Hello,

We make positioning units and sell them through dealers to builders of small machines and Cartesian robots. We need a motorless ball screw linear axis. It is a premium product: accuracy comes first, cost second. We expect to sell 1,500 a year.

The stroke is 210 mm. Lying flat, it must carry 30 kg and run at 500 mm/s. Users fit a 100 W servo (3,000 rpm, 0.32 N m rated, 0.95 N m peak), and rated torque should give 180 N at the carriage. Repeatability should be within ±0.005 mm. If a loaded axis runs away at full speed, metal must not strike metal.

Without the motor it must fit in 410 x 70 x 50 mm and weigh no more than 2.6 kg.

It has to fit existing machines:
- Bed: six M5 screws, in two rows 30 mm apart, at 100 mm pitch. Some users support only the outer pairs. The axis may then sag 0.02 mm under full load.
- Carriage: top face 33 mm above the bed, four M5 threads on a 30 mm square.
- Motor: 30 H8 pilot, M4 and M3 threads on a 40 mm circle, 6 mm input shaft, couplings up to 25 mm in diameter.

Dealers also sell a cover and a limit switch rail, so please leave threads for both. The axis works indoors among dust and fine chips. Users must be able to grease it without taking it apart.

We have milling, turning, sawing, sheet metal, welding and assembly, and some surface grinding. Our suppliers do castings, forgings, extrusions, mouldings, springs, heat treatment, coating and special grinding.

Regards,
Product management

**Design reasoning**

**What the motor and the load ask for**

At 3,000 rpm the servo turns 50 times a second, so 500 mm/s needs a lead of 10 mm. A 5 mm lead would double the thrust but stop at 250 mm/s. A 20 mm lead would halve the thrust to about 90 N. With 10 mm and 90% efficiency, rated torque gives 2π × 0.32 × 0.9 / 0.010 = 181 N, and peak torque gives 537 N. I use 540 N for everything in the thrust path. The payload presses down with 300 N.

**A channel instead of a plate with rails**

The obvious layout is a base plate with two bought guide rails and a flanged nut between them. A nut for a 12 mm screw is about 24 mm across. With a 6.5 mm base, 1 mm of clearance and an 8 mm table, the top face lands at 39.5 mm, not 33. Two guide carriages about 27 mm wide beside that nut make 78 mm, over the 70 allowed.

So the frame is a steel U-rail, 60 wide and 21 high, with the ball tracks in its inner walls. Its second moment of area is about 20,000 mm4. Held only at the outer feet, 200 mm apart, it sags 300 × 200³ / (48 × 205,000 × 20,000) = 0.012 mm. The same channel in aluminium would sag about 0.036 mm and fail. The section is about 616 mm², so the rail weighs about 1.4 kg, most of the axis.

The 6.5 mm floor sinks the M5 heads flush and leaves 1.5 mm of steel under each. At 5 N m a screw pulls about 5,000 N. Where the bed does not back that ring, this shears it at 5,000 / (π × 8.5 × 1.5) = 125 MPa. Users must keep to that torque.

**One block as carriage and nut**

The nut's thread is cut into the carriage itself, which saves the separate nut's height. The screw's axis is at 23 mm and the block's top at 33. Above the thread, 2.1 mm of steel remains. A return tube over the screw would not fit there, so the balls return through a hole 11 mm below the axis.

The nut runs 2.381 mm balls on a 12.4 mm circle for about 3.7 turns. At each end an acetal deflector lifts them off along the tangent and round a 3.6 mm bend.

Each side of the block has one circuit of 4 mm balls in gothic-arch tracks with 45 degree contact. Without the crowned ends, about nine balls a side carry the load: 300 / (2 × 9 × sin 45°) = 24 N each. Two rows a side would double the turns, passages and balls for a load that does not need them. Acetal end caps with small turn guides send the balls back through drilled passages. A second carriage would resist tipping better, but its 70 mm makes the axis 440 mm long.

The block is 16MnCr5, case hardened, because it needs hard tracks and tapped holes in one piece. The rail is C45 with induction-hardened tracks. Balls picked by size take up the play and preload both the guide and the nut.

**Holding the screw without play**

A single deep-groove bearing has end play well above 0.005 mm. The motor end therefore has a matched pair of angular contact bearings, 8 x 22 x 7. A steel retainer clamps their outer rings. It stands 0.8 mm clear of the housing, so its force always reaches the bearings. The inner rings are clamped between two spacers by an M8 x 1 locknut. At 3 N m it pulls about 3 / (0.2 × 0.008) = 1,875 N, over three times the peak thrust.

At the tail, a 6 x 15 x 5 bearing can slide 0.5 mm in its seat. A screw 20 K warmer than the rail grows only 0.07 mm.

The bearings are about 311 mm apart and the thread's root is 10 mm. Even taken as simply supported, the screw's first critical speed is 9.87 × 0.0025 × 5,100 / 0.311² = 1,300 rad/s, or 12,400 rpm.

**Room for the customer's coupling**

The motor housing is 59 mm long: a 17 mm bearing wall, a 33 mm window and a 9 mm motor wall. A 29 mm trough leaves 2 mm all round a 25 mm coupling. Both ends are 6061 aluminium. In steel, their roughly 88 cm³ would add 0.45 kg and bring the axis to 2.8 kg.

The top of the pilot bore is at 38 mm, so the housing has to stand higher than the carriage. It ends at 44.5 mm.

**The ends of the stroke**

Two polyurethane buffers at each end stop the carriage. Buffers 12 and 7 mm proud and a 70 mm carriage leave 300 − 19 − 70 = 211 mm. The energy is ½ × 30 × 0.5² = 3.75 J, and for that alone I estimate 4.2 mm of squeeze. In a runaway the motor still pushes with up to 540 N, and its rotor and the screw add roughly 0.4 J; the same stiffness then gives about 5.9 mm. With proud heads on the retainer, screw heads would meet after 5.8 mm at the motor end. The retainer's are therefore sunk flush, 1.65 mm deep, and the carriage's meet the retainer only after 5.8 + 1.65 = 7.45 mm. At the tail they would meet the plate after 6.2 mm. The tail buffers swell against counterbores 9 mm wide, so they will be stiffer.

The sunk heads leave 1.35 mm of the retainer under them. At 0.4 N m a screw pulls about 0.4 / (0.2 × 0.003) = 670 N, which shears that steel at 670 / (π × 5.7 × 1.35) = 28 MPa. The two screws on each side also bend the retainer over the edge of its spigot, 3.3 mm inside them. The worst place is across the bore, where 13 mm of its width is left. Without counting the spigot, that is 6 × 1,340 × 3.3 / (13 × 3²) = 227 MPa, two thirds of the roughly 340 MPa at which C45 yields. Screws 10 mm long would end 0.15 mm short of the bottom of their threads, so they are 8 mm long.

**Chips, grease and wiring**

A nitrile seal at each end of the carriage wipes the channel, the tracks and the screw. A strip along each side closes the gap over the rail. Their lips are thin, and I estimate 4 N of drag in all. A nipple on the tail-side cap feeds the nut and both guide circuits. The axis has no cables of its own. The rail has M2.5 threads for the switch rail, and both ends have M3 threads for the cover.

**Making 1,500 a year**

Rail, block, ends and retainer are milled from bar or billet; at this volume I see no case for casting or forging tools when every fit is machined anyway. The screw is turned from shafting bought hardened and straight, so no quench can bend a finished thread. The raceways' final form grinding goes to a specialist.

Caps, deflectors and turn guides are needed in thousands and have curved ball channels, so they are moulded in acetal. The seal plates are laser cut and the end seals moulded onto them. The side strips are cut from an extruded profile and the buffers from cord. Spacers and locknut are turned, and the retaining wires are bent. Balls, bearings, dowels, circlip, nipple and screws are bought.

**Assembly and service**

1. Seat one deflector, load the nut balls on a sleeve and seat the other deflector. Then fit the caps, retaining wires and seals. Press the guide balls in past the wires.
2. Wind in the screw and slide the carriage into the rail from the tail. Press in the side strips.
3. Clamp the bearing pair in its housing. Put the first spacer on the shaft and fit the housing on its dowels. A key reaches its screws through holes in the motor wall.
4. Fit the second spacer and the locknut, then the tail bearing, circlip and tail plate.
5. Grease, run the full stroke, and check torque and play.

The tail plate comes off with four screws. The foot screws are reached by moving the carriage aside.

**Check against the brief**

- Stroke 210 mm: met, 211 mm. There is almost no overtravel for switches.
- Speed 500 mm/s: met at 3,000 rpm.
- Thrust 180 N: missed by at least 3 N at 90% efficiency. The 181 N is before about 4 N of seal drag, which leaves 177 N, so the screw must reach about 92% efficiency. The drag of the preloaded guide and bearings comes off too and is still to be worked out. Before release the seals' press or the preload must come down until a test shows 180 N at the carriage, or product management must agree to less.
- Payload 30 kg: 24 N a ball when centred; life to be tested.
- Repeatability ±0.005 mm: to be tested.
- Runaway stop: not shown yet. I estimate 5.9 mm of squeeze while the motor still pushes, against 7.45 mm available at the motor end and 6.2 mm at the tail. The tail has only 0.3 mm to spare. Before release both ends must pass a runaway test. If the tail fails, its buffers must stand 1 mm further out, which still leaves 210 mm of stroke.
- Sag 0.02 mm: met, 0.012 mm by calculation.
- Size: met, 370 x 60 x 44.5 mm against 410 x 70 x 50 mm.
- Mass 2.6 kg: met, 2.35 kg.
- Bed, carriage and motor faces, coupling, cover and switch threads: met. The foot holes lie 30 mm apart at 100 mm pitch, and the carriage face is at 33 mm with M5 on a 30 mm square. The motor face has a 30 H8 pilot with M4 and M3 on a 40 mm circle, the shaft is 6 mm, and the coupling has 29 mm.
- Greasing without dismantling: met. With the carriage at the motor end, the nipple has 212 mm free before it, and a nozzle up to 12 mm wide clears the screw. Dust and chips: to be tested.
- Cost: not costed.

These weak spots stay open. The ends stand 11.5 mm above the carriage face, so a long load plate needs a riser; product management has yet to say whether existing machines have such plates. The screw runs back under load, so a standing axis needs a motor with a brake. The screw has two starts and the nut fills only one. C45 has less hardness in reserve than a richer rail steel. The channel is open on top unless the cover is fitted, so the dust and chip test must be run without it.

design.py (build123d, millimetres) builds the pieces and their assembly, and ends with product, the parts list, where each made piece names the folder of its shop programs. Its other words: bodies: what moves as one, the first standing still; joins: how the copies of a body hold; joints: a tree, each at 0 in the pose drawn; flexible: thin and springy; stops: copies that meet at the end of a range; couples: gears, screws, belts and cables; order: each copy with the way it comes from, and how far; show: about six seconds of the product at work; stands: false if it is held, hung or bolted down; mounted: what a wall, door or bench holds; part_of: the larger machine; carries: the load of its use; yearly: how many are made in a year; spec: the ratings, loads, sizes and flows of such a product; lead: screwed in along its way; drives: what moves each axis; tools: tool points with their payload. Part 1 of 2:

FILE: design.py
"""KK60 single-axis module: a steel U-rail, a 12 x 10 ball screw, and one block that is both carriage and nut.

x runs across the rail, y along it from its motor end, z up from its underside.
"""
import math

from build123d import *


# Fasteners: coarse pitches and clearance holes
M2_5, M3, M4, M5 = 2.5, 3, 4, 5
PITCH = {M2_5: 0.45, M3: 0.5, M4: 0.7, M5: 0.8}
CLEAR = {M3: 3.4, M4: 4.5, M5: 5.5}
DRILL_POINT = 140
LEAD_IN, THREAD_LEAD_IN = 0.3, 0.2
EDGE, ROOT_R = 0.5, 0.5
DRAFT = 0.7

# Rail
RAIL_L, RAIL_W, RAIL_H = 300, 60, 21
CHANNEL_W, FLOOR = 40, 6.5
GUTTER_W, GUTTER_DEEP = 20, 1.2
DATUM_H, SIDE_RELIEF = 5, 0.5
RAIL_TOP_W, BEVEL_ANGLE, RAIL_LIP = 50, 30, 1
FOOT_ROWS, FOOT_FIRST, FOOT_PITCH, FOOT_PAIRS = 30, 50, 100, 3
FOOT_SINK_D, FOOT_SINK, FOOT_RIM = 9.5, 5, 0.15  # ISO 4762 M5 heads lie flush, and the rims are broken, under the end seals' lips
SWITCH_Y, SWITCH_Z, SWITCH_DEEP = (50, 250), 9, 4  # M2.5 for a switch rail
END_SCREW_X, END_SCREW_Z, END_SCREW_DEEP = 25.5, (5.5, 16), 9  # M4
DOWEL_D, DOWEL_L, DOWEL_X, DOWEL_Z = 3, 10, 19, 3.5  # ISO 8734
DOWEL_IN, DOWEL_ROOM, DOWEL_PRESS = 6, 1, 0.02
DOWEL_SLIP = 0.02  # reamed with each housing's bearing seat, so the dowels put it on the nut's axis

# Ball tracks: gothic arches that touch each ball at 45 degrees
CONFORMITY = 0.52
TRACK_PLAY = 0.005  # balls picked in grades of 0.001 take this up and preload nut and guide; they are drawn at nominal size
GUIDE_BALL, TRACK_X, TRACK_Z = 4, 19.6, 14
TURN_R, PASSAGE_D = 3.5, 4.3
TURN_X, PASSAGE_X = TRACK_X - TURN_R, TRACK_X - 2 * TURN_R
CROWN, CROWN_L, MOUTH, MOUTH_L = 0.02, 6, 0.2, 1  # the block's tracks fall away toward their ends and flare to the turns' size
BALL_GAP = 0.02
WIRE_D, WIRE_X, WIRE_BEND, WIRE_SUNK, WIRE_HOOK_X = 0.6, 22, 0.9, 1, 17.2  # retaining wires
WIRE_RELIEF_W, WIRE_RELIEF_X, WIRE_GROOVE_W, WIRE_PLAY = 1.5, 22.5, 1, 0.05
WIRE_HOLE, WIRE_SEAL_HOLE = 0.8, 1.6

# Ball screw: right hand, two starts, of which the nut's one circuit runs in one; its sizes along the axis are rail positions
AXIS_Z = 23
SCREW_D, LEAD, STARTS = 12, 10, 2
NUT_BALL, BALL_CIRCLE = 2.381, 12.4  # 3/32 inch balls
LEAD_ANGLE = math.atan(LEAD / (math.pi * BALL_CIRCLE))
THREAD_END_D = 9.6
DRIVE_D, DRIVE_END = 6, -35.5  # 6 h7 for the coupling
LOCK_PITCH, LOCK_RELIEF_D, LOCK_RELIEF = 1, 6.5, 1.5  # M8 x 1
JOURNAL_SLIP = 0.01  # 8 g5: the fixed pair slides on by hand, and the locknut clamps it
CENTRE_DEEP, CENTRE_ANGLE = 2, 60  # centre holes
TAIL_STEP_D, TAIL_STEP, TAIL_JOURNAL = 8.5, 1, 7.5
CLIP_T, CLIP_GROOVE_D, CLIP_GROOVE = 0.7, 5.7, 0.8  # DIN 471 6 x 0.7

# Bearings and what clamps them
FIXED_BORE, FIXED_D, FIXED_W = 8, 22, 7  # 708 angular contact pair, face to face
FIXED_BALL, FIXED_BALLS, RACE_PLAY = 3.5, 9, 0.02
FIXED_CIRCLE = (FIXED_BORE + FIXED_D) / 2
TAIL_BORE, TAIL_D, TAIL_W, TAIL_FLOAT, TAIL_SLIP = 6, 15, 5, 0.5, 0.02  # 696, free to slide in its seat
TAIL_INNER_D, TAIL_OUTER_BORE, RING_EDGE = 8.9, 9.4, 0.15
SPACER_D, SPACER_L, SPACER_SLIP = 11.5, 3, 0.02
LOCKNUT_AF, LOCKNUT_D, LOCKNUT_L = 15, 18.5, 6.5
RETAINER_T, RETAINER_BORE = 3, 12.5
RETAINER_HALF = [(6, -12.5), (11.5, -7.7), (18.5, -7.7), (18.5, 7.5), (15, 13)]
RETAINER_R, RETAINER_SCREWS, RETAINER_DEEP = 3, (28, 7.5), 8
RETAINER_SINK_D, RETAINER_SINK = 6, 1.65  # ISO 7380 M3 heads lie flush, out of the way of the carriage's screw heads
SPIGOT_IN, SPIGOT_BORE, SPIGOT_PLAY = 1, 18, 0.05
RETAINER_GAP = 0.8  # the retainer stands clear of the housing even on the narrowest matched pair, so all its force closes the bearings' preload
SEAT_RELIEF = 0.5  # clears the inner ring; the wall behind it runs close round the spacer and keeps the grease in
SPIGOT_L = SPIGOT_IN + RETAINER_GAP
SHOULDER_Y = SPACER_L - SPIGOT_IN
SEAT_END = -SPIGOT_IN - 2 * FIXED_W
LOCKNUT_Y = SEAT_END - SPACER_L
LOCK_START = LOCKNUT_Y - LOCKNUT_L - LOCK_PITCH
TAIL_BEARING_Y = RAIL_L + TAIL_STEP

# Motor housing and tail plate
END_W, END_FOOT, END_TOP = 59.6, 0.5, 44.5
HOUSING_L, FLANGE_T, BEARING_WALL, MOTOR_WALL = 59, 10, 17, 9
WINDOW_W, ROOF, SIDE_R = 40.5, 8, 3
WINDOW_R = 1.3  # the cutter leaves the window's corners round
BRIDGE_W, BRIDGE_TOP, TROUGH_D = 34, 13, 29
PILOT_D, MOTOR_CIRCLE, MOTOR_ANGLES = 30, 40, {M4: 45, M3: 30}  # motor face of the series: pilot 30 H8, M4 and M3 on PCD 40
MOTOR_RUN_OUT = 2  # pitches that the taps go past the wall
ACCESS_D = 5
COVER_HOLES, COVER_Y, COVER_DEEP, COVER_SINK = 24, 7, 6, 0.9  # M3, for the optional cover
TAIL_T, TAIL_HOLE, TAIL_NOTCH_W, TAIL_NOTCH = 11, 12, 8, 4.5
NIPPLE_ROOM = 7  # drilled like the buffers' seats

# Buffers of 95 Shore A cord, two at each end: a pair stops 30 kg from 500 mm/s in about 4.2 mm.
# The carriage's screw heads meet the retainer only after 7.45 and the tail plate after 6.2, where the nipple never lands.
BUFFER_D, BUFFER_L, BUFFER_GRIP, BUFFER_IN = 7.5, 16, 0.5, 4  # seats
BUFFER_X, BUFFER_Z, MOTOR_BUFFER_OUT = 15, 10.9, BUFFER_L - BUFFER_IN
TAIL_BUFFER_X, TAIL_BUFFER_OUT, BUFFER_ROOM_D = 5, 7, 9  # under the screw, in counterbores that leave their whole length free to give

# Block
BLOCK_AT = 183
BLOCK_L, BLOCK_W, BLOCK_TOP = 51, 41.4, 33
KEEL_W, KEEL_FOOT, KEEL_TOP = 38.4, 7.5, 22
STRIP_W, STRIP_DEEP = 18.4, 0.5
RECESS_L, RECESS_X, RECESS_DEEP, RECESS_R = 15, 8.5, 2, 3
LOAD_HOLES, LOAD_DEEP, FLAG_DEEP = 30, 8, 4  # four M5 and two M3
SLOT_Z, SLOT_W, SLOT_DEEP, SLOT_ANGLE = 26.5, 6, 1.5, 60  # dovetails for the top seals
SLOT_NECK = SLOT_W - 2 * SLOT_DEEP / math.tan(math.radians(SLOT_ANGLE))
LIP_D, LIP_L, LIP_TOP, LIP_UPPER_W, LIP_SEAT, LIP_PLAY = 6.2, 1.2, 0.4, 1.2, 1.3, 0.1
NUT_BORE = 13

# The nut's ball return: off the screw along a tangent, round a bend, back under the screw
RETURN_DROP, RETURN_D, RAMP_D, RAMP_FROM = 11, 2.6, 2.5, 0.8
NOTCH_W, NOTCH_FROM, NOTCH_PLAY = 5.2, 1.2, 0.05
BEND_R = 3.6  # one and a half balls
HEEL_D, HEEL_OFF, HEEL_DRAFT = 4, 0.4, 2  # the deflector's heel carries the bend on below the notch's floor
RETURN_MOUTH, SPOT_POINT = 3, 118
TANGENT_L = math.sqrt(RETURN_DROP**2 - (BALL_CIRCLE / 2) ** 2)
TANGENT_ANGLE = math.degrees(math.acos(BALL_CIRCLE / 2 / RETURN_DROP))
NOTCH_Y = LEAD * (2 - TANGENT_ANGLE / 360)
NOTCH_DEEP = BLOCK_L / 2 - NOTCH_Y
BEND_FROM = TANGENT_L - BEND_R * (1 + math.sin(LEAD_ANGLE))
BEND_SUNK = BEND_R * math.cos(LEAD_ANGLE) - BEND_FROM * math.tan(LEAD_ANGLE)
DEFLECTOR_BORE, SCOOP_D, SCOOP_FROM, SCOOP_Z = 12.4, 10.8, 2.9, (0.65, 1.55)
DEFLECTOR_CORE_L, DEFLECTOR_CORE_W, DEFLECTOR_CORE = 3, 2.2, 2.8
DEFLECTOR_FLARE, GATE_FLAT = 0.1, 0.3
GATE_FLAT_X = TANGENT_L + NOTCH_W / 2 - GATE_FLAT

# End caps and seals
CAP_L, CAP_TOP, CAP_EDGE, CAP_BORE = 8, 32, 1.2, 13.2
CAP_SCREW_X, CAP_SCREW_Z, CAP_SCREW_DEEP = 15, 20.5, 4.5
PORT_X, PORT_Z, PORT_NOTCH, PORT_BOSS_D = 11.3, 28, 8.2, 7.6  # M4
TONGUE_D, TONGUE_FROM, TONGUE_BLUNT, TONGUE_ROOM = 3.5, 2.8, 0.3, 0.1
GUIDE_R, GUIDE_L, GUIDE_PLAY, GUIDE_NIP = 2.4, 7, 0.05, 0.02  # nipped at its ends, a turn guide stays in its cap
GREASE_W, GREASE_NECK, GREASE_DEEP, GREASE_RING = 1.2, 0.5, 0.8, 9
CAP_WALL, CAP_CORE_DEEP, CAP_CORE_PIN, CAP_CORE_PIN_D = 1.6, 6, (6.3, 29.5), 1.8  # coring under the end seal
CAP_RIB, CAP_RIB_X = 2, (2, 5.5)  # ribs back the seal plate where the tail buffers land
PEG_D, PEG_X, PEG_Z, PEG_PLAY = 2, 11.5, 16.5, 0.1  # they centre the seal on the screw
CAP_SHOULDER = [(BLOCK_W / 2, CAP_TOP - CAP_EDGE), (BLOCK_W / 2 - CAP_EDGE, CAP_TOP)]
SEAL_T, SEAL_RIM, SEAL_HEM, SEAL_HEAD_D, EAR_GAP = 1.5, 1.5, 0.2, 6.2, 0.1
# Each lip hangs on a thin hinge under a groove, and touches with a narrow land at the seal's face, so it tips aside: all seals together drag about 4 N
SEAL_HINGE, SEAL_GROOVE, SEAL_LAND, SEAL_RELIEF, SEAL_PRESS, WIPER_PRESS = 0.5, 0.5, 0.25, 15, 0.15, 0.05
SEAL_LIP_TOP = RAIL_H + EAR_GAP - RAIL_LIP + SEAL_PRESS
SEAL_PLATE_T, SEAL_PLATE_BORE, SEAL_PLATE_R = 0.6, 15.2, 1
TOP_SEAL_W, TOP_SEAL_WALL, TOP_SEAL_TOP, TOP_SEAL_ARM = 49.6, 1.2, 29.5, 2.4
TOP_SEAL_ROOT, TOP_SEAL_TIP, TOP_SEAL_PRESS = 0.7, 0.4, 0.5  # its lip bends by more than the strip scatters
BARB, BARB_GAP, BARB_ROOM = 0.5, 2, 0.1  # its split foot springs into the dovetail
NIPPLE_AF, NIPPLE_HEX, NIPPLE_L, PORT_THREAD = 6, 2, 6, 8
PORT_L = CAP_L + SEAL_T

CARRIAGE_L = BLOCK_L + 2 * (CAP_L + SEAL_T)
TRAVEL = (MOTOR_BUFFER_OUT + CARRIAGE_L / 2 - BLOCK_AT, RAIL_L - TAIL_BUFFER_OUT - CARRIAGE_L / 2 - BLOCK_AT)

# Hole patterns, as (x, y) from above or (x, z) along the rail
SIDES = (-1, 1)
FOOT_HOLES = [(s * FOOT_ROWS / 2, FOOT_FIRST + k * FOOT_PITCH) for k in range(FOOT_PAIRS) for s in SIDES]
END_SCREWS = [(s * END_SCREW_X, z) for s in SIDES for z in END_SCREW_Z]
DOWELS = [(s * DOWEL_X, DOWEL_Z) for s in SIDES]
BUFFERS = [(s * BUFFER_X, BUFFER_Z) for s in SIDES]
TAIL_BUFFERS = [(s * TAIL_BUFFER_X, BUFFER_Z) for s in SIDES]
PEGS = [(s * PEG_X, PEG_Z) for s in SIDES]
RETAINER_HOLES = [(s * RETAINER_SCREWS[0] / 2, AXIS_Z + t * RETAINER_SCREWS[1] / 2) for s in SIDES for t in SIDES]
MOTOR_HOLES = {d: [(s * MOTOR_CIRCLE / 2 * math.cos(math.radians(a)), AXIS_Z + t * MOTOR_CIRCLE / 2 * math.sin(math.radians(a))) for s in SIDES for t in SIDES] for d, a in MOTOR_ANGLES.items()}
CAP_SCREWS = [(s * CAP_SCREW_X, CAP_SCREW_Z) for s in SIDES]
PASSAGES = [(s * PASSAGE_X, TRACK_Z) for s in SIDES]
TRACKS = [(s * TRACK_X, TRACK_Z) for s in SIDES]

UP = (Align.CENTER, Align.CENTER, Align.MIN)
DOWN = (Align.CENTER, Align.CENTER, Align.MAX)

# The block's notch at its motor end: origin on the screw's axis, x along the balls' tangent, z out of the block
NOTCH_PLANE = Plane(Plane.XZ.offset(NOTCH_Y).location * Pos(0, AXIS_Z) * Rot(0, 0, -TANGENT_ANGLE))
TANGENT_Y = -BALL_CIRCLE / 2


def across(y):
    """The section plane at y; its normal points to the motor."""
    return Plane.XZ.offset(-y)


def facing(y, way, points):
    """Places (x, z) on the face at y, with their z axes along way * y."""
    return [Location((x, y, z), (-90 * way, 0, 0)) for x, z in points]


def mirrored(half):
    return [*half, *((-x, z) for x, z in reversed(half))]


def turned(outline):
    """A solid of revolution about z from its (radius, z) outline."""
    with BuildPart() as body:
        with BuildSketch(Plane.XZ):
            Polygon(*outline, align=None)
        revolve(axis=Axis.Z)
    return body.part


def point_length(d, angle=DRILL_POINT):
    return d / 2 / math.tan(math.radians(angle / 2))


def bored(d, depth, lead=LEAD_IN, point=False):
    """A hole down from z = 0 with a lead-in, ending flat or in the drill's point."""
    return turned([(0, -depth - point * point_length(d)), (d / 2, -depth), (d / 2, -lead), (d / 2 + lead, 0), (0, 0)])


def tapped(d, depth, lead=THREAD_LEAD_IN):
    """A blind thread down from z = 0; the tap drill goes three pitches further."""
    core, end = d - PITCH[d], depth + 3 * PITCH[d]
    return turned([(0, -end - point_length(core)), (core / 2, -end), (core / 2, -depth), (d / 2, -depth), (d / 2, -lead), (d / 2 + lead, 0), (0, 0)])


def arch_arcs(ball):
    """Radius of a track's flanks, and how far their centres lie off the ball's in each direction."""
    return CONFORMITY * ball + TRACK_PLAY, (CONFORMITY - 0.5) * ball * math.cos(math.radians(45))


def arch(ball):
    """A gothic arch round a ball's centre, pointing to +x."""
    radius, off = arch_arcs(ball)
    with BuildSketch() as room:
        with Locations((-off, off)):
            Circle(radius)
        with Locations((-off, -off)):
            Circle(radius, mode=Mode.INTERSECT)
    return room.sketch


def ball_groove(turn):
    """One turn of a ball thread about z, starting on +x; its arch points outward (0) or inward (180)."""
    path = Helix(LEAD, LEAD, BALL_CIRCLE / 2, mode=Mode.PRIVATE)
    with BuildPart() as groove:
        with BuildSketch(Plane(path @ 0, x_dir=(1, 0, 0), z_dir=path % 0)):
            add(arch(NUT_BALL), rotation=turn)
        sweep(path=path, is_frenet=True)
    return groove.part


def rail_section():
    side = RAIL_W / 2 - SIDE_RELIEF
    bevel = (side - RAIL_TOP_W / 2) * math.tan(math.radians(BEVEL_ANGLE))
    with BuildSketch() as section:
        Polygon(*mirrored([
            (RAIL_W / 2 - EDGE, 0), (RAIL_W / 2, EDGE), (RAIL_W / 2, DATUM_H), (side, DATUM_H), (side, RAIL_H - bevel), (RAIL_TOP_W / 2, RAIL_H),
            (CHANNEL_W / 2 + RAIL_LIP, RAIL_H), (CHANNEL_W / 2, RAIL_H - RAIL_LIP), (CHANNEL_W / 2, FLOOR),
            (GUTTER_W / 2, FLOOR), (GUTTER_W / 2 - GUTTER_DEEP, FLOOR - GUTTER_DEEP)]), align=None)
        fillet(section.vertices().filter_by(lambda v: math.dist((abs(v.X), v.Y), (CHANNEL_W / 2, FLOOR)) < 0.01), ROOT_R)
        with Locations((0, TRACK_Z)), PolarLocations(TRACK_X, 2):
            add(arch(GUIDE_BALL), mode=Mode.SUBTRACT)
        with Locations((0, TRACK_Z)):  # the retaining wires run in the tracks' roots
            Rectangle(2 * WIRE_RELIEF_X, WIRE_RELIEF_W, mode=Mode.SUBTRACT)
    return section.sketch


def make_rail():
    with BuildPart() as rail:
        with BuildSketch(across(RAIL_L)):
            add(rail_section())
        extrude(amount=RAIL_L)
        mouth = rail.edges().group_by(Axis.Y)[-1].filter_by(lambda e: abs(e.center().X) <= WIRE_RELIEF_X and e.center().Z > EDGE)
        chamfer(mouth, EDGE)  # leads the carriage's balls and seals in at the tail
        with Locations(*[(x, y, FLOOR) for x, y in FOOT_HOLES]):
            add(bored(FOOT_SINK_D, FOOT_SINK, FOOT_RIM), mode=Mode.SUBTRACT)
            Cylinder(FOOT_SINK_D / 2 + FOOT_RIM, ROOT_R, align=UP, mode=Mode.SUBTRACT)
            Cylinder(CLEAR[M5] / 2, FLOOR, align=DOWN, mode=Mode.SUBTRACT)
        for y, way in ((0, -1), (RAIL_L, 1)):
            with Locations(*facing(y, way, END_SCREWS)):
                add(tapped(M4, END_SCREW_DEEP), mode=Mode.SUBTRACT)
            with Locations(*facing(y, way, DOWELS)):
                add(bored(DOWEL_D - DOWEL_PRESS, DOWEL_IN + DOWEL_ROOM, point=True), mode=Mode.SUBTRACT)
        with Locations(*[Location((s * (RAIL_W / 2 - SIDE_RELIEF), y, SWITCH_Z), (0, 90 * s, 0)) for s in SIDES for y in SWITCH_Y]):
            add(tapped(M2_5, SWITCH_DEEP), mode=Mode.SUBTRACT)
    return rail.part


def screw_outline():
    """(radius, position along the rail) from the drive end to the tail."""
    drive, lock, journal, body, tail, root = DRIVE_D / 2, FIXED_BORE / 2, (FIXED_BORE - JOURNAL_SLIP) / 2, SCREW_D / 2, TAIL_BORE / 2, THREAD_END_D / 2
    relief, run = LOCK_RELIEF_D / 2, body - root
    clip, end = TAIL_BEARING_Y + TAIL_W, TAIL_BEARING_Y + TAIL_JOURNAL
    return [
        (drive - EDGE, DRIVE_END), (drive, DRIVE_END + EDGE), (drive, LOCK_START),
        (lock, LOCK_START + lock - drive), (lock, LOCKNUT_Y),
        (relief, LOCKNUT_Y), (relief, LOCKNUT_Y + LOCK_RELIEF), (journal - LEAD_IN, LOCKNUT_Y + LOCK_RELIEF), (journal, LOCKNUT_Y + LOCK_RELIEF + LEAD_IN), (journal, SHOULDER_Y),
        (root, SHOULDER_Y), (body, SHOULDER_Y + run), (body, RAIL_L - run), (root, RAIL_L),
        (TAIL_STEP_D / 2, RAIL_L), (TAIL_STEP_D / 2, TAIL_BEARING_Y), (tail, TAIL_BEARING_Y), (tail, clip),
        (CLIP_GROOVE_D / 2, clip), (CLIP_GROOVE_D / 2, clip + CLIP_GROOVE), (tail, clip + CLIP_GROOVE), (tail, end - LEAD_IN), (tail - LEAD_IN, end)]


def make_ball_screw():
    outline = screw_outline()
    first, last, centre = outline[0][1], outline[-1][1], CENTRE_DEEP * math.tan(math.radians(CENTRE_ANGLE / 2))
    with BuildPart() as screw:
        add(turned([(0, first + CENTRE_DEEP), (centre, first), *outline, (centre, last), (0, last - CENTRE_DEEP)]))
        with Locations(*[(0, 0, z) for z in range(-LEAD, RAIL_L + 1, LEAD // STARTS)]):
            add(ball_groove(180), mode=Mode.SUBTRACT)
    return screw.part


def make_motor_housing():
    window_l = HOUSING_L - BEARING_WALL - MOTOR_WALL
    side_l = HOUSING_L - FLANGE_T - MOTOR_WALL
    with BuildPart() as housing:
        with Locations((0, -HOUSING_L / 2, END_FOOT)):
            Box(END_W, HOUSING_L, END_TOP - END_FOOT, align=UP)
        chamfer(housing.edges().group_by(Axis.Z)[-1] + housing.edges().filter_by(Axis.Z), EDGE)
        with BuildSketch(Plane.XY.offset(BRIDGE_TOP)):  # coupling window
            with Locations((0, -BEARING_WALL - window_l / 2)):
                RectangleRounded(WINDOW_W, window_l, WINDOW_R)
        extrude(amount=END_TOP, mode=Mode.SUBTRACT)
        chamfer(housing.faces().sort_by(Axis.Z)[-1].inner_wires()[0].edges(), EDGE)
        with BuildSketch(Plane.YZ.offset(BRIDGE_W / 2)):  # open sides
            with Locations((-FLANGE_T - side_l / 2, END_TOP - ROOF)):
                RectangleRounded(side_l, END_TOP, SIDE_R, align=(Align.CENTER, Align.MAX))
        side = extrude(amount=END_W / 2, mode=Mode.SUBTRACT)
        mirror(side, Plane.YZ, mode=Mode.SUBTRACT)
        with Locations(*facing(-HOUSING_L, -1, [(0, AXIS_Z)])):
            add(bored(PILOT_D, MOTOR_WALL, EDGE), mode=Mode.SUBTRACT)
            Cylinder(TROUGH_D / 2, HOUSING_L - BEARING_WALL, align=DOWN, mode=Mode.SUBTRACT)
        for d, points in MOTOR_HOLES.items():
            with Locations(*facing(-HOUSING_L, -1, points)):
                add(tapped(d, MOTOR_WALL + MOTOR_RUN_OUT * PITCH[d]), mode=Mode.SUBTRACT)
        with Locations(*facing(-HOUSING_L, -1, END_SCREWS)):  # a straight key reaches the rail screws
            add(bored(ACCESS_D, MOTOR_WALL), mode=Mode.SUBTRACT)
        with Locations(*facing(0, 1, [(0, AXIS_Z)])):
            add(bored(FIXED_D, -SEAT_END, EDGE), mode=Mode.SUBTRACT)
            Cylinder(SPIGOT_BORE / 2, SEAT_RELIEF - SEAT_END, align=DOWN, mode=Mode.SUBTRACT)
            Cylinder(RETAINER_BORE / 2, BEARING_WALL, align=DOWN, mode=Mode.SUBTRACT)
        with Locations(*facing(0, 1, END_SCREWS)):
            add(bored(CLEAR[M4], FLANGE_T), mode=Mode.SUBTRACT)
        with Locations(*facing(0, 1, DOWELS)):
            add(bored(DOWEL_D + DOWEL_SLIP, DOWEL_L - DOWEL_IN + DOWEL_ROOM, point=True), mode=Mode.SUBTRACT)
        with Locations(*facing(0, 1, RETAINER_HOLES)):
            add(tapped(M3, RETAINER_DEEP), mode=Mode.SUBTRACT)
        with Locations(*facing(0, 1, BUFFERS)):
            add(bored(BUFFER_D, BUFFER_IN), mode=Mode.SUBTRACT)
        with Locations(*[(s * COVER_HOLES / 2, -COVER_Y, END_TOP) for s in SIDES]):
            add(tapped(M3, COVER_DEEP, COVER_SINK), mode=Mode.SUBTRACT)
    return housing.part


def make_tail_plate():
    with BuildPart() as plate:
        with Locations((0, TAIL_T / 2, END_FOOT)):
            Box(END_W, TAIL_T, END_TOP - END_FOOT, align=UP)
        chamfer(plate.edges().group_by(Axis.Z)[-1] + plate.edges().filter_by(Axis.Z), EDGE)
        with Locations(*facing(0, -1, [(0, AXIS_Z)])):
            add(bored(TAIL_D + TAIL_SLIP, TAIL_STEP + TAIL_W + TAIL_FLOAT, EDGE), mode=Mode.SUBTRACT)
        with Locations(*facing(TAIL_T, 1, [(0, AXIS_Z)])):
            add(bored(TAIL_HOLE, TAIL_T, EDGE), mode=Mode.SUBTRACT)
        with Locations(*facing(0, -1, END_SCREWS)):
            add(bored(CLEAR[M4], TAIL_T), mode=Mode.SUBTRACT)
        with BuildSketch(across(TAIL_T)):  # the screw heads lie in notches
            with Locations(*[(x + math.copysign(TAIL_NOTCH_W / 2, x), z) for x, z in END_SCREWS]):
                SlotCenterToCenter(TAIL_NOTCH_W, TAIL_NOTCH_W)
        extrude(amount=TAIL_NOTCH, mode=Mode.SUBTRACT)
        with Locations(*facing(0, -1, DOWELS)):
            add(bored(DOWEL_D + DOWEL_SLIP, DOWEL_L - DOWEL_IN + DOWEL_ROOM, point=True), mode=Mode.SUBTRACT)
        with Locations(*facing(0, -1, [(-PORT_X, PORT_Z)])):
            add(bored(BUFFER_D, NIPPLE_ROOM), mode=Mode.SUBTRACT)
        with Locations(*facing(0, -1, TAIL_BUFFERS)):
            add(bored(BUFFER_ROOM_D, MOTOR_BUFFER_OUT - TAIL_BUFFER_OUT), mode=Mode.SUBTRACT)
        with Locations(*facing(MOTOR_BUFFER_OUT - TAIL_BUFFER_OUT, -1, TAIL_BUFFERS)):
            add(bored(BUFFER_D, BUFFER_IN), mode=Mode.SUBTRACT)
        with Locations(*[(s * COVER_HOLES / 2, COVER_Y, END_TOP) for s in SIDES]):
            add(tapped(M3, COVER_DEEP, COVER_SINK), mode=Mode.SUBTRACT)
    return plate.part


def retainer_outline():
    with BuildSketch() as outline:
        Polygon(*mirrored(RETAINER_HALF), align=None)
        fillet(outline.vertices().filter_by(lambda v: abs(v.X) != RETAINER_HALF[1][0]), RETAINER_R)
        fillet(outline.vertices().filter_by(lambda v: abs(abs(v.X) - RETAINER_HALF[1][0]) < 0.01), 2 * RETAINER_R)
    return outline.sketch


def make_retainer():
    with BuildPart() as retainer:
        with BuildSketch():
            add(retainer_outline())
            Circle(RETAINER_BORE / 2, mode=Mode.SUBTRACT)
            with GridLocations(*RETAINER_SCREWS, 2, 2):
                Circle(CLEAR[M3] / 2, mode=Mode.SUBTRACT)
        extrude(amount=-RETAINER_T)
        with Locations((0, 0, -RETAINER_T)):
            with GridLocations(*RETAINER_SCREWS, 2, 2):
                Cylinder(RETAINER_SINK_D / 2, RETAINER_SINK, align=UP, mode=Mode.SUBTRACT)
        spigot = (FIXED_D - SPIGOT_PLAY) / 2  # it bears on the outer ring only
        add(turned([(SPIGOT_BORE / 2, 0), (spigot, 0), (spigot, SPIGOT_L - LEAD_IN), (spigot - LEAD_IN, SPIGOT_L), (SPIGOT_BORE / 2, SPIGOT_L)]))
    return retainer.part


def make_spacer():
    with BuildPart() as spacer:
        Cylinder(SPACER_D / 2, SPACER_L, align=UP)
        with Locations((0, 0, SPACER_L)):
            add(bored(FIXED_BORE + SPACER_SLIP, SPACER_L), mode=Mode.SUBTRACT)
    return spacer.part


def make_locknut():
    with BuildPart() as nut:
        Cylinder(LOCKNUT_D / 2, LOCKNUT_L, align=UP)
        chamfer(nut.edges().filter_by(GeomType.CIRCLE).sort_by(Axis.Z)[-1], EDGE)
        Box(LOCKNUT_AF, LOCKNUT_AF, LOCKNUT_L, align=UP, mode=Mode.INTERSECT)
        with Locations((0, 0, LOCKNUT_L)):
            add(bored(FIXED_BORE, LOCKNUT_L), mode=Mode.SUBTRACT)
        with Locations(Location((0, 0, LOCKNUT_L / 2), (0, 90, 0))):  # M3 set screw
            Cylinder(M3 / 2, LOCKNUT_AF / 2, align=UP, mode=Mode.SUBTRACT)
    return nut.part


def carriage_outline(top):
    return mirrored([(KEEL_W / 2 - EDGE, KEEL_FOOT), (KEEL_W / 2, KEEL_FOOT + EDGE), (KEEL_W / 2, KEEL_TOP), (BLOCK_W / 2, KEEL_TOP), *top])


def notch_outline(width):
    with BuildSketch() as outline:
        with Locations(((NOTCH_FROM + TANGENT_L) / 2, TANGENT_Y)):
            SlotCenterToCenter(TANGENT_L - NOTCH_FROM, width)
    return outline.sketch


def on_tangent(x):
    return Vector(x, TANGENT_Y, x * math.tan(LEAD_ANGLE))


def bend_centre():
    return Vector(TANGENT_L - BEND_R, TANGENT_Y, -BEND_SUNK)


def return_way(start):
    """The line of the balls' centres from there on the tangent, round the bend, to the return hole."""
    with BuildLine() as way:
        Line(on_tangent(start), on_tangent(BEND_FROM))
        ThreePointArc(on_tangent(BEND_FROM), bend_centre() + (0, 0, BEND_R), bend_centre() + (BEND_R, 0, 0))
    return way.line


def return_tube(start, d):
    with BuildPart() as tube:
        with BuildSketch(Plane(on_tangent(start), x_dir=(0, 1, 0), z_dir=on_tangent(1) - on_tangent(0))):
            Circle(d / 2)
        sweep(path=return_way(start))
    return tube.part


def block_end_cuts():
    """The deflector's notch at the motor end. The ramp in its floor is the inner wall of the bend."""
    with BuildPart() as cuts:
        with BuildSketch():
            add(notch_outline(NOTCH_W))
        extrude(amount=NOTCH_DEEP - LEAD_IN)
        extrude(cuts.faces().sort_by(Axis.Z)[-1], amount=LEAD_IN, taper=-45)
        with Locations(on_tangent(RAMP_FROM)):
            Sphere(RAMP_D / 2, rotation=(0, 90 - math.degrees(LEAD_ANGLE), 0))
        add(return_tube(RAMP_FROM, RAMP_D))
        with Locations((TANGENT_L + HEEL_OFF, TANGENT_Y)):
            Cylinder(HEEL_D / 2, BEND_SUNK, align=DOWN)
        with Locations((TANGENT_L, TANGENT_Y, -BEND_SUNK)):
            Cone(0, RETURN_MOUTH / 2, point_length(RETURN_MOUTH, SPOT_POINT), align=DOWN)
    return cuts.part.moved(NOTCH_PLANE.location)


def crowning():
    """(y, how far the block's track falls away there)"""
    half = [(-BLOCK_L / 2, CROWN), (CROWN_L - BLOCK_L / 2, 0)]
    return mirrored(half)


def block_track():
    """The crowned track on the +x side, with its flared mouths."""
    with BuildPart() as track:
        for y, fall in crowning():
            with BuildSketch(across(y)), Locations((TRACK_X - fall, TRACK_Z)):
                add(arch(GUIDE_BALL), rotation=180)
        loft(ruled=True)
        with Locations(*(place for way in SIDES for place in facing(way * BLOCK_L / 2, way, [(TRACK_X, TRACK_Z)]))):
            Cone(GUIDE_BALL / 2, GUIDE_BALL / 2 + MOUTH, MOUTH_L, align=DOWN)
    return track.part


def dovetail(side):
    """The slot for a top seal's foot, in section."""
    face, back = BLOCK_W / 2, BLOCK_W / 2 - SLOT_DEEP
    return [(side * x, SLOT_Z + z) for x, z in [(face, SLOT_NECK / 2), (back, SLOT_W / 2), (back, -SLOT_W / 2), (face, -SLOT_NECK / 2)]][::side]


def make_block():
    with BuildPart() as block:
        with BuildSketch(across(0)):
            Polygon(*carriage_outline([(BLOCK_W / 2, BLOCK_TOP), (STRIP_W / 2, BLOCK_TOP), (STRIP_W / 2, BLOCK_TOP - STRIP_DEEP)]), align=None)
            with Locations(*PASSAGES):
                Circle(PASSAGE_D / 2, mode=Mode.SUBTRACT)
            for s in SIDES:
                Polygon(*dovetail(s), align=None, mode=Mode.SUBTRACT)
            with Locations((0, AXIS_Z - RETURN_DROP)):
                Circle(RETURN_D / 2, mode=Mode.SUBTRACT)
            with Locations((0, AXIS_Z)):
                Circle(NUT_BORE / 2, mode=Mode.SUBTRACT)
        extrude(amount=BLOCK_L / 2, both=True)
        with BuildSketch(Plane.XY.offset(BLOCK_TOP)):
            with GridLocations(BLOCK_W, 0, 2, 1):
                RectangleRounded(BLOCK_W - 2 * RECESS_X, RECESS_L, RECESS_R)
        extrude(amount=-RECESS_DEEP, mode=Mode.SUBTRACT)
        floors = block.faces().filter_by(Axis.Z).filter_by_position(Axis.Z, BLOCK_TOP - RECESS_DEEP - 0.1, BLOCK_TOP - RECESS_DEEP + 0.1)
        fillet(floors.edges().filter_by(lambda e: abs(e.center().X) < BLOCK_W / 2 - 0.1), ROOT_R)
        with Locations((0, 0, BLOCK_TOP)):
            with GridLocations(LOAD_HOLES, LOAD_HOLES, 2, 2):
                add(tapped(M5, LOAD_DEEP), mode=Mode.SUBTRACT)
        with Locations((0, 0, BLOCK_TOP - RECESS_DEEP)):
            with GridLocations(LOAD_HOLES, 0, 2, 1):
                add(tapped(M3, FLAG_DEEP), mode=Mode.SUBTRACT)
        for way in SIDES:
            with Locations(*facing(way * BLOCK_L / 2, way, CAP_SCREWS)):
                add(tapped(M3, CAP_SCREW_DEEP), mode=Mode.SUBTRACT)
            with Locations(*facing(way * BLOCK_L / 2, way, PASSAGES)):  # seats of the cap's lips
                add(bored(LIP_D, LIP_SEAT), mode=Mode.SUBTRACT)
            with Locations(*facing(way * BLOCK_L / 2, way, [(0, AXIS_Z)])):
                Cone(NUT_BORE / 2 - EDGE, NUT_BORE / 2 + EDGE, 2 * EDGE, align=DOWN, mode=Mode.SUBTRACT)
        with Locations(*[Pos(0, k * LEAD, AXIS_Z) * Rot(-90, 0, 90) for k in range(-3, 3)]):  # the nut's thread
            add(ball_groove(0), mode=Mode.SUBTRACT)
        with PolarLocations(0, 2):
            add(block_end_cuts(), mode=Mode.SUBTRACT)
            add(block_track(), mode=Mode.SUBTRACT)
    return block.part


def deflector_channel():
    """The balls' way through the deflector, open toward the ramp."""
    start, end = on_tangent(-NOTCH_W / 2), bend_centre() + (BEND_R, 0, 0)
    with BuildPart() as channel:
        add(return_tube(start.X, RETURN_D))
        with BuildLine() as below:
            add(return_way(start.X))
            Polyline(end, end - (0, 0, 1), (start.X, start.Y, end.Z - 1), start)
        extrude(Face(below.wire()), amount=RETURN_D / 2, both=True)
    return channel.part


def make_deflector():
    low, high = SCOOP_Z
    with BuildPart() as deflector:
        with BuildSketch():
            add(notch_outline(NOTCH_W - 2 * NOTCH_PLAY))
        extrude(amount=high)
        extrude(deflector.faces().sort_by(Axis.Z)[-1], amount=NOTCH_DEEP - high, taper=DRAFT)
        add(turned([(0, 0), (DEFLECTOR_BORE / 2, 0), (DEFLECTOR_BORE / 2, high), (DEFLECTOR_BORE / 2 + DEFLECTOR_FLARE, NOTCH_DEEP), (0, NOTCH_DEEP)]), mode=Mode.SUBTRACT)
        with BuildSketch(Plane.XY.offset(low)):  # the scoop reaches into the screw's groove
            add(notch_outline(NOTCH_W - 2 * NOTCH_PLAY))
            Circle(SCOOP_D / 2, mode=Mode.SUBTRACT)
            with Locations((SCOOP_FROM, 0)):
                Rectangle(NOTCH_W / 2, 2 * BALL_CIRCLE, align=(Align.MIN, Align.CENTER), mode=Mode.INTERSECT)
        extrude(amount=high - low)
        with BuildSketch(), Locations((TANGENT_L + HEEL_OFF, TANGENT_Y)):  # the heel
            Circle(HEEL_D / 2 - NOTCH_PLAY)
            with Locations((-HEEL_OFF - NOTCH_PLAY, 0)):
                Rectangle(HEEL_D, HEEL_D, align=(Align.MIN, Align.CENTER), mode=Mode.INTERSECT)
        extrude(amount=NOTCH_PLAY - BEND_SUNK, taper=HEEL_DRAFT)
        add(deflector_channel(), mode=Mode.SUBTRACT)
        split(bisect_by=Plane.YZ.offset(GATE_FLAT_X), keep=Keep.BOTTOM)  # a flat keeps the gate's scar off the notch
        with BuildSketch(Plane.XY.offset(NOTCH_DEEP)):
            with Locations((TANGENT_L - DEFLECTOR_CORE_L / 2, TANGENT_Y)):
                SlotCenterToCenter(DEFLECTOR_CORE_L, DEFLECTOR_CORE_W)
        extrude(amount=-DEFLECTOR_CORE, taper=2 * DRAFT, mode=Mode.SUBTRACT)
    return deflector.part


def cap_outline():
    with BuildSketch() as outline:
        Polygon(*carriage_outline(CAP_SHOULDER), align=None)
    return outline.sketch


def turn_channel():
    """Half a turn for the balls about y, and the seat of its turn guide."""
    seat, end, r = GUIDE_R + GUIDE_PLAY, GUIDE_L / 2 - GUIDE_NIP, PASSAGE_D / 2
    with BuildPart() as channel:
        with BuildSketch():
            with BuildLine():
                Polyline((TURN_R, r), (seat, r), (seat, end), (0, end), (0, -end), (seat, -end), (seat, -r), (TURN_R, -r))
                ThreePointArc((TURN_R, -r), (TURN_R + r, 0), (TURN_R, r))
            make_face()
        revolve(axis=-Axis.Y, revolution_arc=180)
    return channel.part


def grease_ways():
    """From the port round under the screw. Necks meter half of the grease to the screw and a quarter to each turn."""
    port, far, near = (Vector(x, z - AXIS_Z) for x, z in [(PORT_X, PORT_Z), *PASSAGES])
    with BuildSketch() as ways:
        with BuildLine() as ring:
            ThreePointArc(GREASE_RING * port.normalized(), (0, -GREASE_RING), GREASE_RING * far.normalized())
        SlotArc(ring.wire(), GREASE_W)
        for end, start, width in ((port, GREASE_RING, GREASE_W), (far, GREASE_RING, GREASE_W), (near, CAP_BORE / 2 - GREASE_NECK, GREASE_NECK)):
            with PolarLocations(start, 1, math.degrees(math.atan2(end.Y, end.X))):
                Rectangle(end.length - start, width, align=(Align.MIN, Align.CENTER))
    return ways.sketch


def cap_passages():
    """All that is sunk into the cap's inner face: the two turns and the grease ways."""
    with BuildPart() as passages:
        with Locations(*[(s * TURN_X, TRACK_Z) for s in SIDES]):
            add(turn_channel())
        with Locations(*[(s * (KEEL_W / 2 + TONGUE_D / 2 - TONGUE_BLUNT), TRACK_Z) for s in SIDES]):  # blunts the tongue
            Box(TONGUE_D, TONGUE_D + 2 * TONGUE_ROOM, TONGUE_FROM, align=UP)
        with BuildSketch(), Locations((0, AXIS_Z)):
            add(grease_ways())
        extrude(amount=GREASE_DEEP)
    return passages.part


def cap_coring():
    """Pockets that leave an even wall round the bore, the turns, the screws and the port."""
    side, top, foot = KEEL_W / 2 - CAP_WALL, CAP_TOP - CAP_WALL, KEEL_FOOT + CAP_WALL
    turn, over_turn = PASSAGE_X - PASSAGE_D / 2 - CAP_WALL, TRACK_Z + PASSAGE_D / 2 + CAP_WALL
    boss, over_boss = CAP_SCREW_X - CLEAR[M3] / 2 - CAP_WALL, CAP_SCREW_Z + CLEAR[M3] / 2 + CAP_WALL
    port, crown = PORT_X + PORT_NOTCH / 2, -0.4 * CAP_BORE
    with BuildSketch() as coring:
        Polygon((crown, over_boss), (crown, top), (-side, top), (-side, over_boss),
                *mirrored([(-boss, over_boss), (-boss, over_turn), (-turn, over_turn), (-turn, foot)]), align=None)
        with Locations((0, AXIS_Z)):
            Circle(CAP_BORE / 2 + CAP_WALL, mode=Mode.SUBTRACT)
        with Locations(*[(s * x, AXIS_Z) for x in CAP_RIB_X for s in SIDES]):
            Rectangle(CAP_RIB, AXIS_Z, align=(Align.CENTER, Align.MAX), mode=Mode.SUBTRACT)
        Polygon((port, over_boss), (side, over_boss), (side, top), (port, top), align=None)
        fillet(coring.vertices(), ROOT_R)
        with Locations(CAP_CORE_PIN):
            Circle(CAP_CORE_PIN_D / 2)
    return coring.sketch


def make_end_cap():
    with BuildPart() as cap:
        with BuildSketch():
            add(cap_outline())
        extrude(amount=CAP_L, taper=DRAFT)
        with BuildSketch():  # the tongues scoop the balls out of the rail's tracks
            with Locations(*TRACKS):
                Circle(TONGUE_D / 2)
        extrude(amount=CAP_L, taper=DRAFT)
        with BuildSketch():
            with Locations((0, AXIS_Z)):
                Circle(CAP_BORE / 2)
            for s in SIDES:
                Polygon(*dovetail(s), align=None)
        extrude(amount=CAP_L, taper=-DRAFT, mode=Mode.SUBTRACT)
        with BuildSketch(Plane.XY.offset(CAP_L)):
            add(cap_coring())
        extrude(amount=-CAP_CORE_DEEP, taper=DRAFT, mode=Mode.SUBTRACT)
        with Locations(*CAP_SCREWS):
            Cylinder(CLEAR[M3] / 2, CAP_L, align=UP, mode=Mode.SUBTRACT)
        with Locations((PORT_X, PORT_Z)):  # the boss gives the port two diameters of thread and lifts the nipple's hexagon clear of the seal
            with Locations((0, 0, CAP_L)):
                Cylinder(PORT_BOSS_D / 2, PORT_L - CAP_L, align=UP)
            Cylinder(M4 / 2, PORT_L, align=UP, mode=Mode.SUBTRACT)
        with Locations(*[(x, z, CAP_L) for x, z in PEGS]):
            Cone(PEG_D / 2, PEG_D / 2 - PEG_PLAY, SEAL_PLATE_T, align=UP)
        with Locations(*[(s * WIRE_X, TRACK_Z, CAP_L) for s in SIDES]):  # grooves for the retaining wires
            Box(2 * (WIRE_X - WIRE_HOOK_X) + WIRE_GROOVE_W, WIRE_GROOVE_W, WIRE_SUNK + WIRE_D / 2 + WIRE_PLAY, align=DOWN, mode=Mode.SUBTRACT)
        add(cap_passages(), mode=Mode.SUBTRACT)
        with BuildSketch():  # half-ring lips locate the cap in the return passages, up, down and sideways
            with Locations(*PASSAGES):
                Circle(LIP_D / 2 - LIP_PLAY)
                Circle(PASSAGE_D / 2 + LIP_PLAY, mode=Mode.SUBTRACT)
            Rectangle(2 * PASSAGE_X, 2 * CAP_TOP, mode=Mode.INTERSECT)
            with Locations((0, TRACK_Z + LIP_TOP)):  # a gap in each lets the grease way pass
                Rectangle(2 * (PASSAGE_X - LIP_UPPER_W), LIP_D, align=(Align.CENTER, Align.MIN), mode=Mode.SUBTRACT)
        extrude(amount=-LIP_L)
    return cap.part


def make_turn_guide():
    with BuildPart() as guide:
        Cylinder(GUIDE_R, GUIDE_L, rotation=(90, 0, 0))
        chamfer(guide.edges().filter_by(GeomType.CIRCLE), LEAD_IN)
        Torus(TURN_R, PASSAGE_D / 2, rotation=(90, 0, 0), mode=Mode.SUBTRACT)
        split(bisect_by=Plane.XY)
    return guide.part


def wire_corners():
    """The retaining wire runs behind the loaded row, turns in over each cap and hooks into the seal plate."""
    leg, tip = BLOCK_L / 2 + CAP_L - WIRE_SUNK, CARRIAGE_L / 2 - WIRE_D / 2
    return [(WIRE_HOOK_X, -tip), (WIRE_HOOK_X, -leg), (WIRE_X, -leg), (WIRE_X, leg), (WIRE_HOOK_X, leg), (WIRE_HOOK_X, tip)]


def make_retaining_wire():
    with BuildPart() as wire:
        with BuildLine() as path:
            FilletPolyline(*wire_corners(), radius=WIRE_BEND)
        with BuildSketch(Plane(wire_corners()[0], z_dir=(0, 1, 0))):
            Circle(WIRE_D / 2)
        sweep(path=path.line)
    return wire.part


def seal_openings(screw, cap_screw, hook):
    with BuildSketch() as openings:
        with Locations((0, AXIS_Z)):
            Circle(screw / 2)
        with Locations((PORT_X, PORT_Z + PORT_NOTCH / 2)):
            SlotCenterToCenter(PORT_NOTCH, PORT_NOTCH, rotation=90)
        with Locations(*CAP_SCREWS):
            Circle(cap_screw / 2)
        with Locations(*[(s * WIRE_HOOK_X, TRACK_Z) for s in SIDES]):
            Circle(hook / 2)
    return openings.sketch


def seal_plate_edge(out=0.0):
    """The plate's outer edge, or a line so far outside it."""
    foot, top = FLOOR + SEAL_RIM, CAP_TOP - EDGE
    with BuildSketch() as edge:
        with Locations((0, (foot + top) / 2)):
            RectangleRounded(CHANNEL_W - 2 * SEAL_RIM + 2 * out, top - foot + 2 * out, SEAL_PLATE_R + out)
    return edge.sketch


def seal_plate_outline():
    with BuildSketch() as outline:
        add(seal_plate_edge())
        add(seal_openings(SEAL_PLATE_BORE, CLEAR[M3], WIRE_HOLE), mode=Mode.SUBTRACT)
        with Locations(*PEGS):
            Circle((PEG_D + PEG_PLAY) / 2, mode=Mode.SUBTRACT)
    return outline.sketch


def lip_line():
    """Half of the lip that wipes the rail's gutter, floor and walls."""
    wall, floor, gutter = CHANNEL_W / 2 + SEAL_PRESS, FLOOR - SEAL_PRESS, GUTTER_W / 2
    return [(gutter - GUTTER_DEEP, floor - GUTTER_DEEP), (gutter, floor), (wall - ROOT_R, floor), (wall, floor + ROOT_R), (wall, SEAL_LIP_TOP)]


def end_seal_outline():
    """Its lips lie in the rail's channel and tracks and on the screw's crest. Its ears clear the rail and shut the ends of the top seals."""
    ear, ear_foot, ear_top = TOP_SEAL_W / 2, RAIL_H + EAR_GAP, KEEL_TOP + TOP_SEAL_WALL
    with BuildSketch() as outline:
        Polygon(*mirrored([*lip_line(), (CHANNEL_W / 2 + RAIL_LIP, ear_foot),
                           (ear, ear_foot), (ear, ear_top - EDGE), (ear - EDGE, ear_top), (BLOCK_W / 2, ear_top), *CAP_SHOULDER]), align=None)
        with Locations(*TRACKS):
            Circle(GUIDE_BALL / 2 + SEAL_PRESS)
        with Locations((0, TRACK_Z)):  # nibs fill the wires' reliefs
            Rectangle(2 * WIRE_RELIEF_X, WIRE_RELIEF_W)
        add(seal_openings(SCREW_D - 2 * WIPER_PRESS, SEAL_HEAD_D, WIRE_SEAL_HOLE), mode=Mode.SUBTRACT)
    return outline.sketch


def lip_reliefs():
    """The room behind the lips' lands."""
    rise, track, crest = SEAL_T - SEAL_LAND, GUIDE_BALL / 2 + SEAL_PRESS, SCREW_D / 2 - WIPER_PRESS
    back = rise * math.tan(math.radians(SEAL_RELIEF))
    with BuildPart() as room:
        Box(RAIL_W, SEAL_LIP_TOP, rise, align=(Align.CENTER, Align.MIN, Align.MIN))
        with BuildSketch(Plane.XY.offset(rise)):
            Polygon(*mirrored([*lip_line()[:-1], (CHANNEL_W / 2 + SEAL_PRESS, CAP_TOP)]), align=None)
        extrude(amount=-rise, taper=SEAL_RELIEF, mode=Mode.SUBTRACT)
        with Locations(*TRACKS):
            Cone(track - back, track, rise, align=UP, mode=Mode.SUBTRACT)
        with Locations((0, TRACK_Z)):
            Box(2 * WIRE_RELIEF_X, WIRE_RELIEF_W, rise, align=UP, mode=Mode.SUBTRACT)
        with Locations((0, AXIS_Z)):
            Cone(crest + back, crest, rise, align=UP)
    return room.part


def hinge_grooves():
    """They free the lips from the plate's hem."""
    with BuildPart() as grooves:
        with BuildSketch(Plane.XY.offset(SEAL_HINGE)):
            add(seal_plate_edge(SEAL_HEM + SEAL_GROOVE))
            add(seal_plate_edge(SEAL_HEM), mode=Mode.SUBTRACT)
            Rectangle(RAIL_W, 2 * SEAL_LIP_TOP, mode=Mode.INTERSECT)
            with Locations((0, AXIS_Z)):
                Circle(SEAL_PLATE_BORE / 2 - SEAL_HEM)
                Circle(SEAL_PLATE_BORE / 2 - SEAL_HEM - SEAL_GROOVE, mode=Mode.SUBTRACT)
        extrude(amount=SEAL_T - SEAL_HINGE)
    return grooves.part


def wiper_tongues():
    """One in each start of the screw, shaped as its groove and in step with the nut's thread."""
    with BuildPart() as tongues:
        with Locations((0, AXIS_Z, -((BLOCK_L / 2 + CAP_L) % LEAD))), PolarLocations(0, STARTS, -90):
            add(ball_groove(180))
        with Locations((0, AXIS_Z, SEAL_PLATE_T)):
            Cylinder(BALL_CIRCLE / 2, SEAL_T - SEAL_PLATE_T, align=UP, mode=Mode.INTERSECT)
    return tongues.part


def make_seal_plate():
    with BuildPart() as plate:
        extrude(seal_plate_outline(), amount=SEAL_PLATE_T)
    return plate.part


def make_end_seal():
    with BuildPart() as seal:
        extrude(end_seal_outline(), amount=SEAL_T)
        add(make_seal_plate(), mode=Mode.SUBTRACT)
        with Locations(*PEGS):
            Cylinder((PEG_D + PEG_PLAY) / 2, SEAL_PLATE_T, align=UP, mode=Mode.SUBTRACT)
        add(lip_reliefs(), mode=Mode.SUBTRACT)
        add(hinge_grooves(), mode=Mode.SUBTRACT)
        add(wiper_tongues())
    return seal.part


def top_seal_section():
    """A strip with a split, barbed foot, and an arm from which a thin lip slopes down onto the rail."""
    face, out, wall, tip = BLOCK_W / 2, TOP_SEAL_W / 2, TOP_SEAL_WALL, RAIL_H - TOP_SEAL_PRESS
    arm, back, neck = face + TOP_SEAL_ARM, face - SLOT_DEEP + BARB_ROOM, SLOT_NECK / 2
    prong = [(face, neck), (face - BARB * math.tan(math.radians(SLOT_ANGLE)), neck + BARB), (back, neck - BARB_ROOM), (back, BARB_GAP / 2), (face, BARB_GAP / 2 - BARB_ROOM)]
    foot = [(x, SLOT_Z + s * z) for s in (1, -1) for x, z in prong[::s]]
    return [(face, TOP_SEAL_TOP), *foot, (face, KEEL_TOP), (arm - EDGE, KEEL_TOP), (out - TOP_SEAL_TIP, tip), (out, tip), (out, tip + TOP_SEAL_TIP / 2),
            (arm, KEEL_TOP + TOP_SEAL_ROOT - EDGE / 2), (arm, KEEL_TOP + wall - EDGE), (arm - EDGE, KEEL_TOP + wall), (face + wall + EDGE, KEEL_TOP + wall), (face + wall, KEEL_TOP + wall + EDGE),
            (face + wall, TOP_SEAL_TOP - EDGE), (face + wall - EDGE, TOP_SEAL_TOP)]


def make_top_seal():
    with BuildPart() as seal:
        with BuildSketch():
            Polygon(*top_seal_section(), align=None)
        extrude(amount=BLOCK_L / 2 + CAP_L, both=True)
    return seal.part


def make_buffer():
    with BuildPart() as buffer:
        Cylinder((BUFFER_D + BUFFER_GRIP) / 2, BUFFER_L, align=UP)
    return buffer.part


def make_ball(d):
    with BuildPart() as ball:
        Sphere(d / 2)
    return ball.part

def make_cap_screw(length):
    """ISO 4762 M4"""
    d, head, key = M4, 7, 3
    with BuildPart() as screw:
        add(turned([(0, -length), (0.38 * d, -length), (d / 2, 0.12 * d - length), (d / 2, 0), (head / 2, 0), (head / 2, 0.9 * d), (head / 2 - 0.1 * d, d), (0, d)]))
        with BuildSketch(Plane.XY.offset(d)):
            RegularPolygon(key / 2, 6, major_radius=False)
        extrude(amount=-0.55 * d, mode=Mode.SUBTRACT)
    return screw.part


def make_button_screw(length):
    """ISO 7380 M3"""
    with BuildPart() as screw:
        with BuildSketch(Plane.XZ):
            with BuildLine():
                Polyline((1.2, 1.65), (0, 1.65), (0, -length), (1.15, -length), (1.5, 0.35 - length), (1.5, 0), (2.85, 0), (2.85, 0.25))
                RadiusArc((2.85, 0.25), (1.2, 1.65), -3.4)
            make_face()
        revolve(axis=Axis.Z)
        with BuildSketch(Plane.XY.offset(1.65)):
            RegularPolygon(2 / 2, 6, major_radius=False)
        extrude(amount=-1, mode=Mode.SUBTRACT)
    return screw.part


def make_port_plug():
    """ISO 4026 M4 x 8"""
    with BuildPart() as plug:
        Cylinder(M4 / 2, PORT_THREAD, align=DOWN)
        chamfer(plug.edges().filter_by(GeomType.CIRCLE), EDGE)
        with BuildSketch():
            RegularPolygon(2 / 2, 6, major_radius=False)
        extrude(amount=-2.5, mode=Mode.SUBTRACT)
    return plug.part


def make_set_screw():
    """M3 x 4; its brass tip stands on z = 0."""
    with BuildPart() as screw:
        add(turned([(0, 0), (0.7, 0), (0.7, 0.7), (1.2, 0.7), (1.5, 1), (1.5, 3.7), (1.2, 4), (0, 4)]))
        with BuildSketch(Plane.XY.offset(4)):
            RegularPolygon(1.5 / 2, 6, major_radius=False)
        extrude(amount=-1.2, mode=Mode.SUBTRACT)
    return screw.part


def make_grease_nipple():
    with BuildPart() as nipple:
        with BuildSketch():
            RegularPolygon(NIPPLE_AF / 2, 6, major_radius=False)
        extrude(amount=NIPPLE_HEX)
        add(turned([(0, -PORT_THREAD), (1.6, -PORT_THREAD), (2, 0.4 - PORT_THREAD), (2, NIPPLE_HEX + 1), (2.6, NIPPLE_HEX + 1.8), (2.6, NIPPLE_HEX + 2.7), (1.5, NIPPLE_L), (0, NIPPLE_L)]))
        with Locations((0, 0, NIPPLE_L)):
            Hole(0.75)
        with Locations((0, 0, NIPPLE_L - 0.9)):
            Sphere(0.85)  # its check ball
    return nipple.part


def make_dowel():
    with BuildPart() as dowel:
        Cylinder(DOWEL_D / 2, DOWEL_L, align=UP)
        chamfer(dowel.edges().filter_by(GeomType.CIRCLE), LEAD_IN)
    return dowel.part


def make_circlip():
    inner, lug, back, gap, wide = CLIP_GROOVE_D / 2, 2.7, 1.3, 1.5, 2.4
    with BuildPart() as ring:
        with BuildSketch():
            with Locations((0, 0.2 * back)):
                Circle(inner + 0.8 * back)
            with Locations((0, -0.6 * inner)):
                Rectangle(gap + 2 * wide, inner + lug, align=(Align.CENTER, Align.MAX))
            Circle(inner + lug, mode=Mode.INTERSECT)
            Circle(inner, mode=Mode.SUBTRACT)
            Rectangle(gap, inner + 2 * lug, align=(Align.CENTER, Align.MAX), mode=Mode.SUBTRACT)
            with Locations(*[(s * (gap + wide) / 2, -inner - 1) for s in SIDES]):
                Circle(0.6, mode=Mode.SUBTRACT)
        extrude(amount=CLIP_T)
    return ring.part


def bearing_ring(bore, outside, width):
    with BuildPart() as ring:
        Cylinder(outside / 2, width, align=UP)
        Cylinder(bore / 2, width, align=UP, mode=Mode.SUBTRACT)
        chamfer(ring.edges().filter_by(GeomType.CIRCLE), RING_EDGE)
    return ring.part


def make_fixed_outer_ring():
    """Its high shoulder, which takes the thrust, is at z = 0."""
    with BuildPart() as ring:
        add(bearing_ring(FIXED_CIRCLE + 0.6 * FIXED_BALL, FIXED_D, FIXED_W))
        with Locations((0, 0, FIXED_W / 2)):
            Torus(FIXED_CIRCLE / 2, FIXED_BALL / 2 + RACE_PLAY, mode=Mode.SUBTRACT)
            Cylinder((FIXED_CIRCLE + 0.9 * FIXED_BALL) / 2, FIXED_W / 2, align=UP, mode=Mode.SUBTRACT)
    return ring.part


def make_fixed_inner_ring():
    with BuildPart() as ring:
        add(bearing_ring(FIXED_BORE, FIXED_CIRCLE - 0.6 * FIXED_BALL, FIXED_W))
        with Locations((0, 0, FIXED_W / 2)):
            Torus(FIXED_CIRCLE / 2, FIXED_BALL / 2 + RACE_PLAY, mode=Mode.SUBTRACT)
    return ring.part


def make_fixed_ball_cage():
    with BuildPart() as cage:
        with Locations((0, 0, FIXED_W / 2)):
            Cylinder(FIXED_CIRCLE / 2 + 0.5, FIXED_BALL + 1.5)
            Cylinder(FIXED_CIRCLE / 2 - 0.5, FIXED_BALL + 1.5, mode=Mode.SUBTRACT)
            with PolarLocations(FIXED_CIRCLE / 2, FIXED_BALLS):
                Sphere(FIXED_BALL / 2, rotation=(0, 90, 0))
    return cage.part


def strung(way, length, ball):
    """How far along a closed way its balls lie: as many as fill it, with even gaps."""
    def stations(pitch, count):
        found = [0]
        for _ in range(count):
            s = found[-1] + pitch
            for _ in range(3):
                s += pitch - (way(s % length) - way(found[-1] % length)).length
            found.append(s)
        return found

    pitch = ball + BALL_GAP
    count = sum(s <= length for s in stations(pitch, int(length / ball))) - 1
    for _ in range(3):
        pitch += (length - stations(pitch, count)[-1]) / count
    return stations(pitch, count - 1)


GUIDE_HALF = BLOCK_L + math.pi * TURN_R


def guide_way(s, side=1):
    """Along the loaded row toward the tail, round the turn, and back through the passage."""
    half, s = divmod(s, GUIDE_HALF)
    angle, turn = max(s - BLOCK_L, 0) / TURN_R, (-1) ** half
    return Vector(side * (TURN_X + turn * TURN_R * math.cos(angle)), turn * (min(s, BLOCK_L) - BLOCK_L / 2 + TURN_R * math.sin(angle)), TRACK_Z)


HELIX_RUN = NOTCH_Y / math.sin(LEAD_ANGLE)
TANGENT_RUN = BEND_FROM / math.cos(LEAD_ANGLE)
BEND_RUN = BEND_R * (math.pi / 2 + LEAD_ANGLE)
BEND_END = HELIX_RUN + TANGENT_RUN + BEND_RUN
NUT_HALF = BEND_END + NOTCH_Y - BEND_SUNK


def nut_way(s):
    """From the middle of the helix to the motor end, off along the tangent, round the bend and back; the other half is the same, turned about z."""
    if s > NUT_HALF:
        return nut_way(2 * NUT_HALF - s).rotate(Axis.Z, 180)
    s -= HELIX_RUN
    if s < 0:
        angle = s * math.cos(LEAD_ANGLE) / (BALL_CIRCLE / 2)
        at = Vector(-TANGENT_Y * math.sin(angle), TANGENT_Y * math.cos(angle), s * math.sin(LEAD_ANGLE))
    elif s < TANGENT_RUN:
        at = on_tangent(s * math.cos(LEAD_ANGLE))
    else:
        angle = min(s - TANGENT_RUN, BEND_RUN) / BEND_R - LEAD_ANGLE
        at = bend_centre() + (BEND_R * math.sin(angle), 0, BEND_R * math.cos(angle) - max(s - TANGENT_RUN - BEND_RUN, 0))
    return NOTCH_PLANE.from_local_coords(at)


guide_balls = [(s, side) for side in SIDES for s in strung(guide_way, 2 * GUIDE_HALF, GUIDE_BALL)]
nut_balls = strung(nut_way, 2 * NUT_HALF, NUT_BALL)
